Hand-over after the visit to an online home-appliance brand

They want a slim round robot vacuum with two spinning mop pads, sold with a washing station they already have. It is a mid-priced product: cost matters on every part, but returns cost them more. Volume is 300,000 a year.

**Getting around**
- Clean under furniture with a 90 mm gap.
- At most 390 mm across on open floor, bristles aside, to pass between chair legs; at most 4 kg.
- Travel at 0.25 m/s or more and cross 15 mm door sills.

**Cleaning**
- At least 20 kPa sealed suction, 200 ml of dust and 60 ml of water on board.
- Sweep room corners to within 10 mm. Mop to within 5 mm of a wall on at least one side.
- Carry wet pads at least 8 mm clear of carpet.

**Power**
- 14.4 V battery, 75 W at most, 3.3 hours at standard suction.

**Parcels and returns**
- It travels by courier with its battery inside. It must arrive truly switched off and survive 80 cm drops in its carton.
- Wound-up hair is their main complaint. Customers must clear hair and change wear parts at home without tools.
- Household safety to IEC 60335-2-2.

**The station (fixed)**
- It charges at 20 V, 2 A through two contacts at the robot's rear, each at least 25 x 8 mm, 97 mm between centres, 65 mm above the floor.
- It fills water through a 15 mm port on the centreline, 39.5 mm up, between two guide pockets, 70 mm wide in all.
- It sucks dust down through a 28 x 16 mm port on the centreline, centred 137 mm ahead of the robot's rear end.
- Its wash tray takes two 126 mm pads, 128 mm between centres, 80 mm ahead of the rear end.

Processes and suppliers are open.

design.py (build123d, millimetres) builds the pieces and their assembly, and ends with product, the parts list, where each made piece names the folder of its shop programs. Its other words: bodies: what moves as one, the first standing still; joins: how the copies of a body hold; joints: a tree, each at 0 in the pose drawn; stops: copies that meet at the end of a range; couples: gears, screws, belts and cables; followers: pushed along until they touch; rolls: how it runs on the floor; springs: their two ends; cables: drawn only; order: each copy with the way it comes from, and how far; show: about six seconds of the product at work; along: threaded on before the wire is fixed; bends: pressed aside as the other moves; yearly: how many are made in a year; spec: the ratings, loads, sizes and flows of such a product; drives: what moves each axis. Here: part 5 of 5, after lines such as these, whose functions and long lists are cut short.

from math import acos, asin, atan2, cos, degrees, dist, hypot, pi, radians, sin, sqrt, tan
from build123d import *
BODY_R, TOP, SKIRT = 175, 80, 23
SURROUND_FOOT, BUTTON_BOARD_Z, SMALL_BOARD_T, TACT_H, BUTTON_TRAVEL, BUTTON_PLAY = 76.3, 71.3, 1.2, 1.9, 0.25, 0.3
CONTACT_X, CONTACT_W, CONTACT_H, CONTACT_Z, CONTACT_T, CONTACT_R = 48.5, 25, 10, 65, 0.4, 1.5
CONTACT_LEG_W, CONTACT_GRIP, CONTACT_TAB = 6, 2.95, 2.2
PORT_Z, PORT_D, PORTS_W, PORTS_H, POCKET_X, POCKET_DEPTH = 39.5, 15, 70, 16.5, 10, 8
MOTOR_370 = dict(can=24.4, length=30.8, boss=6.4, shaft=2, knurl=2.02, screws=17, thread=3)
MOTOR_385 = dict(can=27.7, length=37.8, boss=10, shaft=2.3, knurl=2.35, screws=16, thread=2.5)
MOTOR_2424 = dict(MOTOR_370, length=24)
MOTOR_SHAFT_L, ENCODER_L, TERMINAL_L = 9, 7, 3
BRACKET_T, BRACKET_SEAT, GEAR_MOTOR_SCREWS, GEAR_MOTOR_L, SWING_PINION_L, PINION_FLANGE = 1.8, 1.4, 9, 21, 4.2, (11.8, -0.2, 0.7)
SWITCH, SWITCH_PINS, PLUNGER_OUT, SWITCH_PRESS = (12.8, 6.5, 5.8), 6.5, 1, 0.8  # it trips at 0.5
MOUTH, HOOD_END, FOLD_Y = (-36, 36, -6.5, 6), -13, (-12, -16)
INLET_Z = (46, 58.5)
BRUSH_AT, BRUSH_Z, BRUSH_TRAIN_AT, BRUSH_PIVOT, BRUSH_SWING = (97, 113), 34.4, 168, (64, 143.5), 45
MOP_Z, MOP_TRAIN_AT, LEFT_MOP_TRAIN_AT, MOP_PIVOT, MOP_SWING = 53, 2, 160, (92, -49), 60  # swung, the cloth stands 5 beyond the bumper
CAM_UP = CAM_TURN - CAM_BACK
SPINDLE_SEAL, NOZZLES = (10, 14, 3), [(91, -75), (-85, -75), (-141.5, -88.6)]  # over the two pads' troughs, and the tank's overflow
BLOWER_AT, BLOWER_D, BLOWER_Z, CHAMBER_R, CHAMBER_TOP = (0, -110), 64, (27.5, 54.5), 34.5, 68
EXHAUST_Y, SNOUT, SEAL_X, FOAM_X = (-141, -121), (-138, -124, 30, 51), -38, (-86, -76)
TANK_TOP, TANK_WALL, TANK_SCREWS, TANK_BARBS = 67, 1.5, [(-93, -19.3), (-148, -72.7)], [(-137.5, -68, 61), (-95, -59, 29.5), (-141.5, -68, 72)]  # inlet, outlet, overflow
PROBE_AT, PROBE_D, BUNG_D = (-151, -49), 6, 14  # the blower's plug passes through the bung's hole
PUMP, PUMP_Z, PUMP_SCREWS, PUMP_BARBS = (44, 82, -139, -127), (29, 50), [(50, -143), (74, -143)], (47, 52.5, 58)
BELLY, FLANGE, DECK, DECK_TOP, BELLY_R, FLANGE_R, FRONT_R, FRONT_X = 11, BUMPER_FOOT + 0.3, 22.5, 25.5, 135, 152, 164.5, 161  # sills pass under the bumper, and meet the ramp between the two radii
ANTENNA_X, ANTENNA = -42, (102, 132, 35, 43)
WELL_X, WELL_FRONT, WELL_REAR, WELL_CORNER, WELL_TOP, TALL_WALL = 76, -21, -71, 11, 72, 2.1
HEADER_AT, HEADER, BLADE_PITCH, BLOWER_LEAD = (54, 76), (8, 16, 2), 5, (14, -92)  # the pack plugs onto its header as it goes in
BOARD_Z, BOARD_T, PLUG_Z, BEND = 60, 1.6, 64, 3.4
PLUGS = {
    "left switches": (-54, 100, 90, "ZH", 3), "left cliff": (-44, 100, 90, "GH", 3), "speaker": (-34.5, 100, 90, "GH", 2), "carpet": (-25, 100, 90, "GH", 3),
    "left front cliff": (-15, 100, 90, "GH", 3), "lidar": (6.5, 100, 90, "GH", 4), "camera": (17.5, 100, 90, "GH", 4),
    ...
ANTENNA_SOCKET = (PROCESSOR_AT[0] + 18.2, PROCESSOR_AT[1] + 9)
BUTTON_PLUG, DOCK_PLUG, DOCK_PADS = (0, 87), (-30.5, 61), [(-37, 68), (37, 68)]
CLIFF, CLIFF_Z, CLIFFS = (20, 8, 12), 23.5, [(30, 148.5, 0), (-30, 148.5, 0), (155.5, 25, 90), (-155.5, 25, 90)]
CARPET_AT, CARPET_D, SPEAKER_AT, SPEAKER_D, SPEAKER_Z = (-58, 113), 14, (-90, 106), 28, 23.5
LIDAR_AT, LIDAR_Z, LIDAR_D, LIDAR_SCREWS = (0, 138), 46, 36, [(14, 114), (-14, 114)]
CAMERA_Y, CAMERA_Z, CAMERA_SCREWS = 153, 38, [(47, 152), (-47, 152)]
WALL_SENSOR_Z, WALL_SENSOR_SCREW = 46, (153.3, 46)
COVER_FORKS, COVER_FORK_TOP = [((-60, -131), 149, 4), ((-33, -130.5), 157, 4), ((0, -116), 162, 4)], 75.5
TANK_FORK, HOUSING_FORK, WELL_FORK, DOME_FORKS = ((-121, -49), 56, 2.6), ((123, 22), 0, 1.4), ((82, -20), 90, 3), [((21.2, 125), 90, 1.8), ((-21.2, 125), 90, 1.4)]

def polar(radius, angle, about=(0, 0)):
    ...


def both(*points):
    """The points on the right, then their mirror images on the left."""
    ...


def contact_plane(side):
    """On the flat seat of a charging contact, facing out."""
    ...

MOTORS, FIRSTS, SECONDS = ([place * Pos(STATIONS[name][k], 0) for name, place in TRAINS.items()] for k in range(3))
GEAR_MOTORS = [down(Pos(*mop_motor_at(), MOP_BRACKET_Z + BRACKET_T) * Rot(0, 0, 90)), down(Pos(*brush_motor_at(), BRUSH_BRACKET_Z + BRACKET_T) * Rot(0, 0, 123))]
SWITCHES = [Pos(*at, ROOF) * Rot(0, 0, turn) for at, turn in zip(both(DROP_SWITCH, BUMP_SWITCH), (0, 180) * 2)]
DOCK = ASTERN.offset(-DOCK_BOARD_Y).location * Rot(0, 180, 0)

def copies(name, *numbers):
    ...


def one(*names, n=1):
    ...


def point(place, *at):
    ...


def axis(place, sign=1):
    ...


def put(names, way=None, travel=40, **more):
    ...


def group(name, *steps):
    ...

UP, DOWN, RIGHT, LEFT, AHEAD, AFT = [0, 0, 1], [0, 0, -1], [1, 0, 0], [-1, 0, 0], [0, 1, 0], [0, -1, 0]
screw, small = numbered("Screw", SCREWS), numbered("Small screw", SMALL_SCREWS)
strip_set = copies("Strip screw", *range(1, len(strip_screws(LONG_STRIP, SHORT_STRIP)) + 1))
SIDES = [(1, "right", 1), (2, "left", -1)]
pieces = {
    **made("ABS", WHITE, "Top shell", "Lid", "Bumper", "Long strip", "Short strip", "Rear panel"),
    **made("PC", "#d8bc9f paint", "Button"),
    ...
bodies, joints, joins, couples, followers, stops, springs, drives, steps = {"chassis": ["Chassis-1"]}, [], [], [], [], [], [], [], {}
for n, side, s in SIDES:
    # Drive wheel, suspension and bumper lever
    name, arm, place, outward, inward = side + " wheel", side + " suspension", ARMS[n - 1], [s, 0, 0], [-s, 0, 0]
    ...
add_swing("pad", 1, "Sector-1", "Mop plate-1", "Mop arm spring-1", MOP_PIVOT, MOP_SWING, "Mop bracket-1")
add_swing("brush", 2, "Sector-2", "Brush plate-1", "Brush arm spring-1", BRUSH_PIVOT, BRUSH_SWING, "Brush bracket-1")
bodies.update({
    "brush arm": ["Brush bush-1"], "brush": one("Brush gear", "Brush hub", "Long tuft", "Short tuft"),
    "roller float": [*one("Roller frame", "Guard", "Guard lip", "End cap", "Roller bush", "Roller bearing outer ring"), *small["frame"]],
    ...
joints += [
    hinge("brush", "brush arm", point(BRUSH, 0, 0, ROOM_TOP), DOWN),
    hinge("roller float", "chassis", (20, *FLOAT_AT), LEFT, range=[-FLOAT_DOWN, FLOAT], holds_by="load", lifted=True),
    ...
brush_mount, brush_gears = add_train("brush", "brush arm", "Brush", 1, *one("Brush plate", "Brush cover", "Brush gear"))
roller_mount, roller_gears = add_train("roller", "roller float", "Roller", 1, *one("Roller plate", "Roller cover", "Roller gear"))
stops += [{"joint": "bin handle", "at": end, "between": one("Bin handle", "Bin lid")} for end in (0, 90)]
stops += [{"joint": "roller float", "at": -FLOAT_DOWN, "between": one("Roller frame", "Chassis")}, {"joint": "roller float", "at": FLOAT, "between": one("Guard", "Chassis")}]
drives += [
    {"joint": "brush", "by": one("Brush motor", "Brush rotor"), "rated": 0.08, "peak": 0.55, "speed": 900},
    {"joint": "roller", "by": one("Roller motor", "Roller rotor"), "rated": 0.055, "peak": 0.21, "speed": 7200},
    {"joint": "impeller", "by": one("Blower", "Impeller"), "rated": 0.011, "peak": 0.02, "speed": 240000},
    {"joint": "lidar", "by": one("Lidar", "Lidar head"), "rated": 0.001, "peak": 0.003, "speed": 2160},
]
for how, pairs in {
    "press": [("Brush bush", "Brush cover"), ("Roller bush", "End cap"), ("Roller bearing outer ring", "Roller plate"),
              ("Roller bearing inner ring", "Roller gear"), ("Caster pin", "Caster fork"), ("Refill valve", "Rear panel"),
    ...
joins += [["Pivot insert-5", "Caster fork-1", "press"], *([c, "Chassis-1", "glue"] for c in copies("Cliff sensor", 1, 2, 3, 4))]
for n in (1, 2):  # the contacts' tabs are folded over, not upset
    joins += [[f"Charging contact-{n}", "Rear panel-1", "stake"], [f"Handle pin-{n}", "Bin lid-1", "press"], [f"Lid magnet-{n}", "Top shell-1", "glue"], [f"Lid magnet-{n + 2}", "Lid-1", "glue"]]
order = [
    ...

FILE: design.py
    *steps["right lever"], *steps["left lever"],
    group("main board", put("Main board-1"), put("Processor-1", UP), put("Heat sink-1", UP), put(one("Power switch", "Power knob"), UP), put("Battery header-1", DOWN)), put("@main board", UP),
    put(small["board"], UP), put("Camera-1", UP), put(one("Lidar", "Lidar head"), UP), put("Wall sensor-1", UP), put(screw["sensors"], UP),
    group("rear panel", put("Rear panel-1"), put("Rear window-1", AFT), *(put(f"Charging contact-{n}", axis(contact_plane(s).location)) for n, _, s in SIDES),
          put("Refill valve-1", AHEAD), put("Dock board-1", AHEAD), put(small["dock"], AHEAD)),
    put("@rear panel", UP, 60),
    group("top shell", put("Top shell-1"), put(copies("Lid magnet", 1, 2), UP), put("Button surround-1", DOWN), put("Button-1", DOWN),
          group("button board", put("Button board-1"), put(one("Tact switch", "Tact plunger"), UP)), put("@button board", DOWN), put(small["button"], DOWN)),
    put("@top shell", UP, 70), put(screw["shell"], DOWN, 70),
    group("bumper", put("Bumper-1"), put("Front window-1", AFT), put("Side window-1", LEFT)), put("@bumper", AHEAD, 180), put(one("Long strip", "Short strip"), DOWN), put(strip_set, DOWN),
    group("battery", put("Battery-1"), put("Battery pad-1", UP)), put("@battery", DOWN, 50), put("Bottom cover-1", DOWN), put(copies("Cover screw", 1, 2, 3, 4), DOWN),
    group("roller", put("Roller tube-1"), put("Roller blades-1", RIGHT, 160), put("Drive plug-1", LEFT), put("End plug-1", RIGHT), put("Roller pin-1", RIGHT),
          group("end cap", put("End cap-1"), put("Roller bush-1", LEFT)), put("@end cap", RIGHT)),
    put("@roller", path=[[5.6, 0, 0], [0, 0, -50]]), group("guard", put("Guard-1"), put("Guard lip-1", DOWN)), put("@guard", DOWN),
    group("side brush", put("Brush hub-1"), put(one("Long tuft", "Short tuft"), RIGHT)), put("@side brush", DOWN),
    *steps["right pad plate"], *steps["left pad plate"],
    group("bin", put("Bin-1"), put("Inlet flap-1", path=[[0, -5, 0], [0, 0, 50]]), put("Outlet gasket-1", AFT), put("Emptying flap-1", DOWN), put("Flap plate-1", DOWN),
          group("filter", put("Filter-1"), put("Filter gasket-1", AFT)), put("@filter", UP, 50),
          group("prefilter", put("Mesh frame-1"), put("Mesh-1", AFT)), put("@prefilter", UP, 50), put("Bin lid-1", UP), put("Bin handle-1", UP),
          put("Handle pin-1", RIGHT), put("Handle pin-2", LEFT)),
    put("@bin", UP, 60), group("lid", put("Lid-1"), put(copies("Lid magnet", 3, 4), DOWN)), put("@lid", UP),
]


def out_of(plug, length, aside=0):
    """The first straight of a lead that leaves one of the main board's plugs."""
    x, y, bearing = PLUGS[plug][:3]
    mouth = polar(aside, bearing + 90, (x, y))
    return [(*polar(r, bearing, mouth), PLUG_Z) for r in (0, length)]


def leaving(start, way, length):
    return [tuple(start), tuple(Vector(start) + Vector(way) * length)]


def into(end, way, length):
    return [tuple(Vector(end) - Vector(way) * length), tuple(end)]


def by(place, *corners):
    """A straight run through a fork; each corner as (distance from the fork, z)."""
    return [(*polar(r, place[1], place[0]), z) for r, z in corners]


def cable(d, cores, *corners, ends_on="chassis", riding=1):
    """One core, or two side by side, in a way of diameter d: straight runs, and bends of over three diameters of a core.
    Its last corners, as many as riding, move with the body that it ends on."""
    points = [Vector(c) for c in corners]
    ways = [(b - a).normalized() for a, b in zip(points, points[1:])]
    core = d / len(cores)
    radius = (BEND + 0.8 * (len(cores) - 1)) * core
    side, stations = ways[0].cross(Vector(UP if abs(ways[0].Z) < 0.9 else AHEAD)).normalized(), []
    for k, (corner, before, after) in enumerate(zip(points, [ways[0], *ways], [*ways, ways[-1]])):
        reach, body = max(radius * tan(radians(before.get_angle(after)) / 2), 0.6 * d * (0 < k < len(points) - 1)), ends_on if k >= len(points) - riding else "chassis"
        sides = side, side - (before + after) * side.dot(after) / (1 + before.dot(after))
        for at, way, side in zip((corner - before * reach, corner + after * reach), (before, after), sides):
            if not stations or (at - stations[-1][1]).length > d and (at - points[-1]).length > d:
                stations.append((body, at, way, side))
    stations.append((ends_on, points[-1], ways[-1], side))
    rounded = lambda vector: [round(v, 2) + 0 for v in vector]
    return [{"d": core, "finish": finish, "through": [[body, rounded(at + side * ((k + 0.5) * core - d / 2)), rounded(way)] for body, at, way, side in stations]} for k, finish in enumerate(cores)]


def tank_barb(n):
    x, y, z = TANK_BARBS[n]
    return x, y - 7, z


def pump_barb(n):
    return PUMP_BARBS[n], sum(PUMP[2:]) / 2, PUMP_Z[1] + 6


def encoder(n):
    return point(MOTORS[n], 0, 0, -MOTOR_370["length"] - ENCODER_L)


def pad_motor_lead(n):
    """It enters the side of the can."""
    return into(point(MOTORS[n + 2], 0, MOTOR_2424["can"] / 2, 4 - MOTOR_2424["length"]), axis(MOTORS[n + 2] * Rot(90, 0, 0)), 7)


def contact_tab(side):
    return point(contact_plane(side).location, 0, CONTACT_Z + 3, -CONTACT_GRIP - CONTACT_T)


def cliff_top(n):
    return CLIFFS[n][0], CLIFFS[n][1] - 2, CLIFF_Z + CLIFF[2]


def switch_pin(n, side):
    return point(SWITCHES[n], 5.08 * side, -SWITCH[1] / 2 - 3, SWITCH[2] / 2)


PLUS, MINUS, HOSE = ["red rubber"], ["black rubber"], ["#e6e6e0 rubber"]
POWER, SIGNAL, MOTOR = PLUS + MINUS, ["#2f62cf rubber", *MINUS], ["#e0a020 rubber", *MINUS]
LEFT_FORK = (both(HOUSING_FORK[0])[1], 180)
# Rails: 14.4 V 8 A from the battery through its header, the main board's fuse and a transistor that the power switch turns on; 5 V 3 A and 3.3 V 2 A are stepped down from it.
# Charging: 20 V 2 A from the station, by the contacts and the dock board, to a charger chip that needs no program. It gives 1.6 A up to 16.7 V between 0 and 45 C,
#   ahead of the power switch, and so also wakes a flat pack.
# 14.4 V: the wheels (limited to 1.14 A each), roller (2.75 A), side brush (0.85 A), both swings and the pump each have an H-bridge of 3.6 A;
#   the controller reads the roller's and the brush's current and stops at a jam, and a resettable fuse backs each;
#   the 12 V motors of swings and pump run on pulses, and the swings find their stops at half voltage, which spares the sectors' teeth;
#   the pad motors (1.5 A each) and the blower (3.8 A) have their drivers built in, and take a speed signal and give a pulse count;
#   the controller reads the pack's voltage and current, and slows the blower to keep the whole robot within 75 W.
# 5 V, off while the robot sleeps: processor, lidar, camera, and the speaker's amplifier.
# 3.3 V: controller, gyro, encoders, cliff, wall, carpet and water level sensors, switches, button, docking receivers.
# The button, a dropped wheel or a cliff makes the controller switch off all bridges. Each load has the lead of its plug's name
harness = [
    cable(4, HOSE, *leaving((0, 9.5 + POCKET_DEPTH - BODY_R, PORT_Z + 10), UP, 11.5), *by(COVER_FORKS[0], (-22, 74), (26, 72.5)), *into(tank_barb(0), AHEAD, 8)),  # refill valve to tank
    cable(4, HOSE, *leaving(pump_barb(2), UP, 11), (45, -113, 73), (41.5, -107, 30), (54, -79, 29.5), (66, -77, 44), *into((*NOZZLES[0], DECK_TOP + 7), DOWN, 13.8)),  # pump to the right pad

    cable(4, HOSE, *leaving(pump_barb(0), UP, 18), *by(COVER_FORKS[1], (-43, 72.5), (39, 73.5)), (-87, -111, 43), *into((*NOZZLES[1], DECK_TOP + 7), DOWN, 16)),  # pump to the left pad
    cable(4, HOSE, *leaving(tank_barb(1), AFT, 5), (-67, -114, 32), (-49, -113, 53), *by(COVER_FORKS[2], (45, 73.5)), *into(pump_barb(1), DOWN, 18.8)),  # tank to pump
    cable(4, HOSE, *leaving(tank_barb(2), AFT, tank_barb(2)[1] - NOZZLES[2][1]), (*NOZZLES[2], DECK_TOP + 7)),  # overflow, into the station's wash tray
    cable(3, POWER, *out_of("blower", 6.5), (40, 1, 68), *by(WELL_FORK, (14, 68), (-44, 68)), (68, -77, 70.3), *into((*BLOWER_LEAD, BLOWER_Z[1]), DOWN, 22.2)),
    cable(2.6, POWER, *out_of("dock", 6), (22, 0, 70.8), *by(WELL_FORK, (13, 70.8), (-54, 70.8)), (46, -87, 70.3), (41.5, -118, 70), (41.5, -133.5, 63), *into(point(DOCK, *DOCK_PLUG, SMALL_BOARD_T + 6), AFT, 3)),
    cable(2.6, MOTOR, *out_of("right pad", 6), *by(WELL_FORK, (16, 62.5), (-12, 62.5)), into((*MOP_PIVOT, 62), (*polar(1, -46), 0), 3.5)[0], (*pad_motor_lead(0)[0][:2], 62), *pad_motor_lead(0),
          ends_on="pad arm", riding=3),  # it crosses to the arm over the pivot
    cable(2.6, MOTOR, *out_of("left pad", 6), (-24, 0, 69.8), *by(TANK_FORK, (42, 70), (-25, 70)), (-129, -93.5, 44), *pad_motor_lead(1)),
    cable(1.4, SIGNAL, *out_of("tank", 4), *by(TANK_FORK, (44, 71.8), (-9, 72.3)), *into((*PROBE_AT, TANK_TOP + TANK_WALL + 1.5), DOWN, 4)),
    cable(1.6, MOTOR, *out_of("pump", 4), *by(WELL_FORK, (15, 65.3), (-20, 65.3)), (90, -70, 70.5), (92, -90, 74.5), (92, -122, 74.5), *into((PUMP[1], sum(PUMP[2:]) / 2, sum(PUMP_Z) / 2), LEFT, 5)),
    cable(2, MOTOR, *out_of("pad swing", 4), (89, -6, 58), *into(point(GEAR_MOTORS[0], 0, -5, 1.5 - GEAR_MOTOR_L), RIGHT, 5.5)),
    cable(2.8, MOTOR, *out_of("right wheel", 7), *into(encoder(0), RIGHT, 7), ends_on="right suspension"),
    cable(2.8, MOTOR, *out_of("left wheel", 9), *into(encoder(1), LEFT, 9), ends_on="left suspension"),
    cable(2, POWER, *out_of("roller", 3), *into(point(MOTORS[5], 0, 0, -MOTOR_385["length"] - TERMINAL_L), LEFT, 3), ends_on="roller float"),
    cable(1.6, POWER, *out_of("brush", 2), *into(point(MOTORS[4], 0, 0, -MOTOR_370["length"] - TERMINAL_L), DOWN, 8), ends_on="brush arm", riding=2),
    cable(2, MOTOR, *out_of("brush swing", 8), (71, 110.5, 71), *into(point(GEAR_MOTORS[1], 0, -5, 1.5 - GEAR_MOTOR_L), axis(GEAR_MOTORS[1] * Rot(90, 0, 0), -1), 3.5)),
    cable(1.8, SIGNAL, *out_of("camera", 3), *by(DOME_FORKS[0], (-9, 51.5), (12, 51.5)), *into((22, CAMERA_Y, CAMERA_Z + 5), AHEAD, 3)),
    cable(1.8, SIGNAL, *out_of("lidar", 3.5), *into((0, LIDAR_AT[1] - 20, LIDAR_Z + 5), AHEAD, 3.5)),
    cable(1.4, SIGNAL, *out_of("button", 4), (-20, 35.5, 71), (22, 48, 71), (48, 58, 71), (46, 70, 71), *into((*BUTTON_PLUG, BUTTON_BOARD_Z - 2), AHEAD, 12)),  # long enough to plug with the shell held above
    cable(1.1, MINUS, *leaving((*ANTENNA_SOCKET, BOARD_Z + BOARD_T + 3), AHEAD, 3), (-22, 95, 68), (-29, 108, 68), *into((ANTENNA_X + 1, 117, 39), LEFT, 6)),
    cable(1.4, SIGNAL, *out_of("right switches", 4.5, 0.9), (90, 88, 60), *into(switch_pin(1, 1), AFT, 10)),
    cable(1.4, SIGNAL, *out_of("right switches", 2, -0.9), *by(HOUSING_FORK, (-9, 65.5), (6, 65.5)), *into(switch_pin(0, -1), AHEAD, 3)),
    cable(1.4, SIGNAL, *out_of("left switches", 9, 0.9), (-85, 100, 62), *into(switch_pin(3, -1), AFT, 10)),
    cable(1.4, SIGNAL, *out_of("left switches", 5, -0.9), (-68, 105, 66.5), *by(LEFT_FORK, (-8, 65.5), (6, 65.5)), *into(switch_pin(2, 1), AHEAD, 3)),
    cable(1.4, SIGNAL, *out_of("right side", 2, 0.9), *by(HOUSING_FORK, (-18, 72), (18, 72.8)), *into((WALL_SENSOR_SCREW[0] + 1.5, WALL_SENSOR_SCREW[1] - 14, WALL_SENSOR_Z + 13), DOWN, 8)),
    cable(1.4, SIGNAL, *out_of("right side", 12, -0.9), *by(HOUSING_FORK, (-12, 70.6), (22, 70.6)), (155.5, 16, 52), *into(cliff_top(2), DOWN, 3)),
    cable(1.4, SIGNAL, *out_of("left cliff", 6), (-94.5, 97.5, 57), (-148.5, 58.5, 58.5), *into(cliff_top(3), DOWN, 3)),
    cable(1.4, SIGNAL, *out_of("right front cliff", 3), *by(DOME_FORKS[0], (-8, 48), (10, 48)), *into(cliff_top(0), DOWN, 5)),
    cable(1.4, SIGNAL, *out_of("left front cliff", 3), *by(DOME_FORKS[1], (-9, 50), (10, 48)), *into(cliff_top(1), DOWN, 5)),
    cable(1.4, SIGNAL, *out_of("carpet", 3.5), (-50, 108, 52), *into((*CARPET_AT, BELLY + 12.5), DOWN, 6)),
    cable(1.4, POWER, *out_of("speaker", 5), *into((SPEAKER_AT[0] + 10.5, SPEAKER_AT[1], SPEAKER_Z + 2.8), DOWN, 2.5)),
    cable(1.2, PLUS, *leaving(contact_tab(1), axis(contact_plane(1).location, -1), 7), *into(point(DOCK, *DOCK_PADS[0], SMALL_BOARD_T), AFT, 4)),
    cable(1.2, MINUS, *leaving(contact_tab(-1), axis(contact_plane(-1).location, -1), 7), *into(point(DOCK, *DOCK_PADS[1], SMALL_BOARD_T), AFT, 4)),
]

flows = [
    {"of": "air", "in": [0, sum(MOUTH[2:]) / 2, INLET_Z[0] - 4], "out": [0, WELL_FRONT + 1, sum(INLET_Z) / 2], "bore": 10},  # roller to bin
    {"of": "air", "in": [0, WELL_REAR - 4, BLOWER_Z[1] + 5], "out": [FOAM_X[1] + 3, sum(EXHAUST_Y) / 2, sum(SNOUT[2:]) / 2], "bore": 3},  # filter to exhaust foam
    {"of": "water", "in": list(TANK_BARBS[0]), "out": list(TANK_BARBS[1]), "bore": 1},  # through the tank
    {"of": "water", "in": list(TANK_BARBS[0]), "out": list(TANK_BARBS[2]), "bore": 1},  # to the overflow
]

product = {
    "name": "Slim robot vacuum and mop",
    "yearly": 300000,
    "pieces": pieces, "bodies": bodies, "joins": joins, "joints": joints, "stops": stops, "couples": couples, "followers": followers, "springs": springs, "drives": drives,
    "bends": [one("Suction duct", "Roller frame")],
    "rolls": {"along": AHEAD, "wheels": [["right wheel", "Tyre-1"], ["left wheel", "Tyre-2"], ["caster wheel", "Caster wheel-1"]]},
    "cables": sum(harness, []), "order": order,
    "show": [
        {"move": {"roll": 250, "roller": 1440, "brush": -720, "right pad": -540, "left pad": 540, "impeller": 2160, "lidar": 720}, "seconds": 2, "steady": True},
        {"move": {"roll": 400, "roller": 2520, "brush": -1260, "right pad": -945, "left pad": 945, "impeller": 3780, "lidar": 1260, "pad swing": MOP_SWING, "brush swing": BRUSH_SWING}, "seconds": 1.5, "steady": True},
        {"move": {"roll": 550, "roller": 3600, "brush": -1800, "right pad": -1350, "left pad": 1350, "impeller": 5400, "lidar": 1800, "pad swing": 0, "brush swing": 0}, "seconds": 1.5, "steady": True},
        {"move": {"right pad": CAM_UP - 1350, "left pad": 1350 - CAM_UP, "right pad cam": CAM_UP, "left pad cam": CAM_UP, "lidar": 2160}, "seconds": 1},
    ],
    "spec": {"size": [352, 351, 81], "grams": 3500, "volts": 14.4, "watts": 75, "run_hours": 3.3, "flows": flows},
}
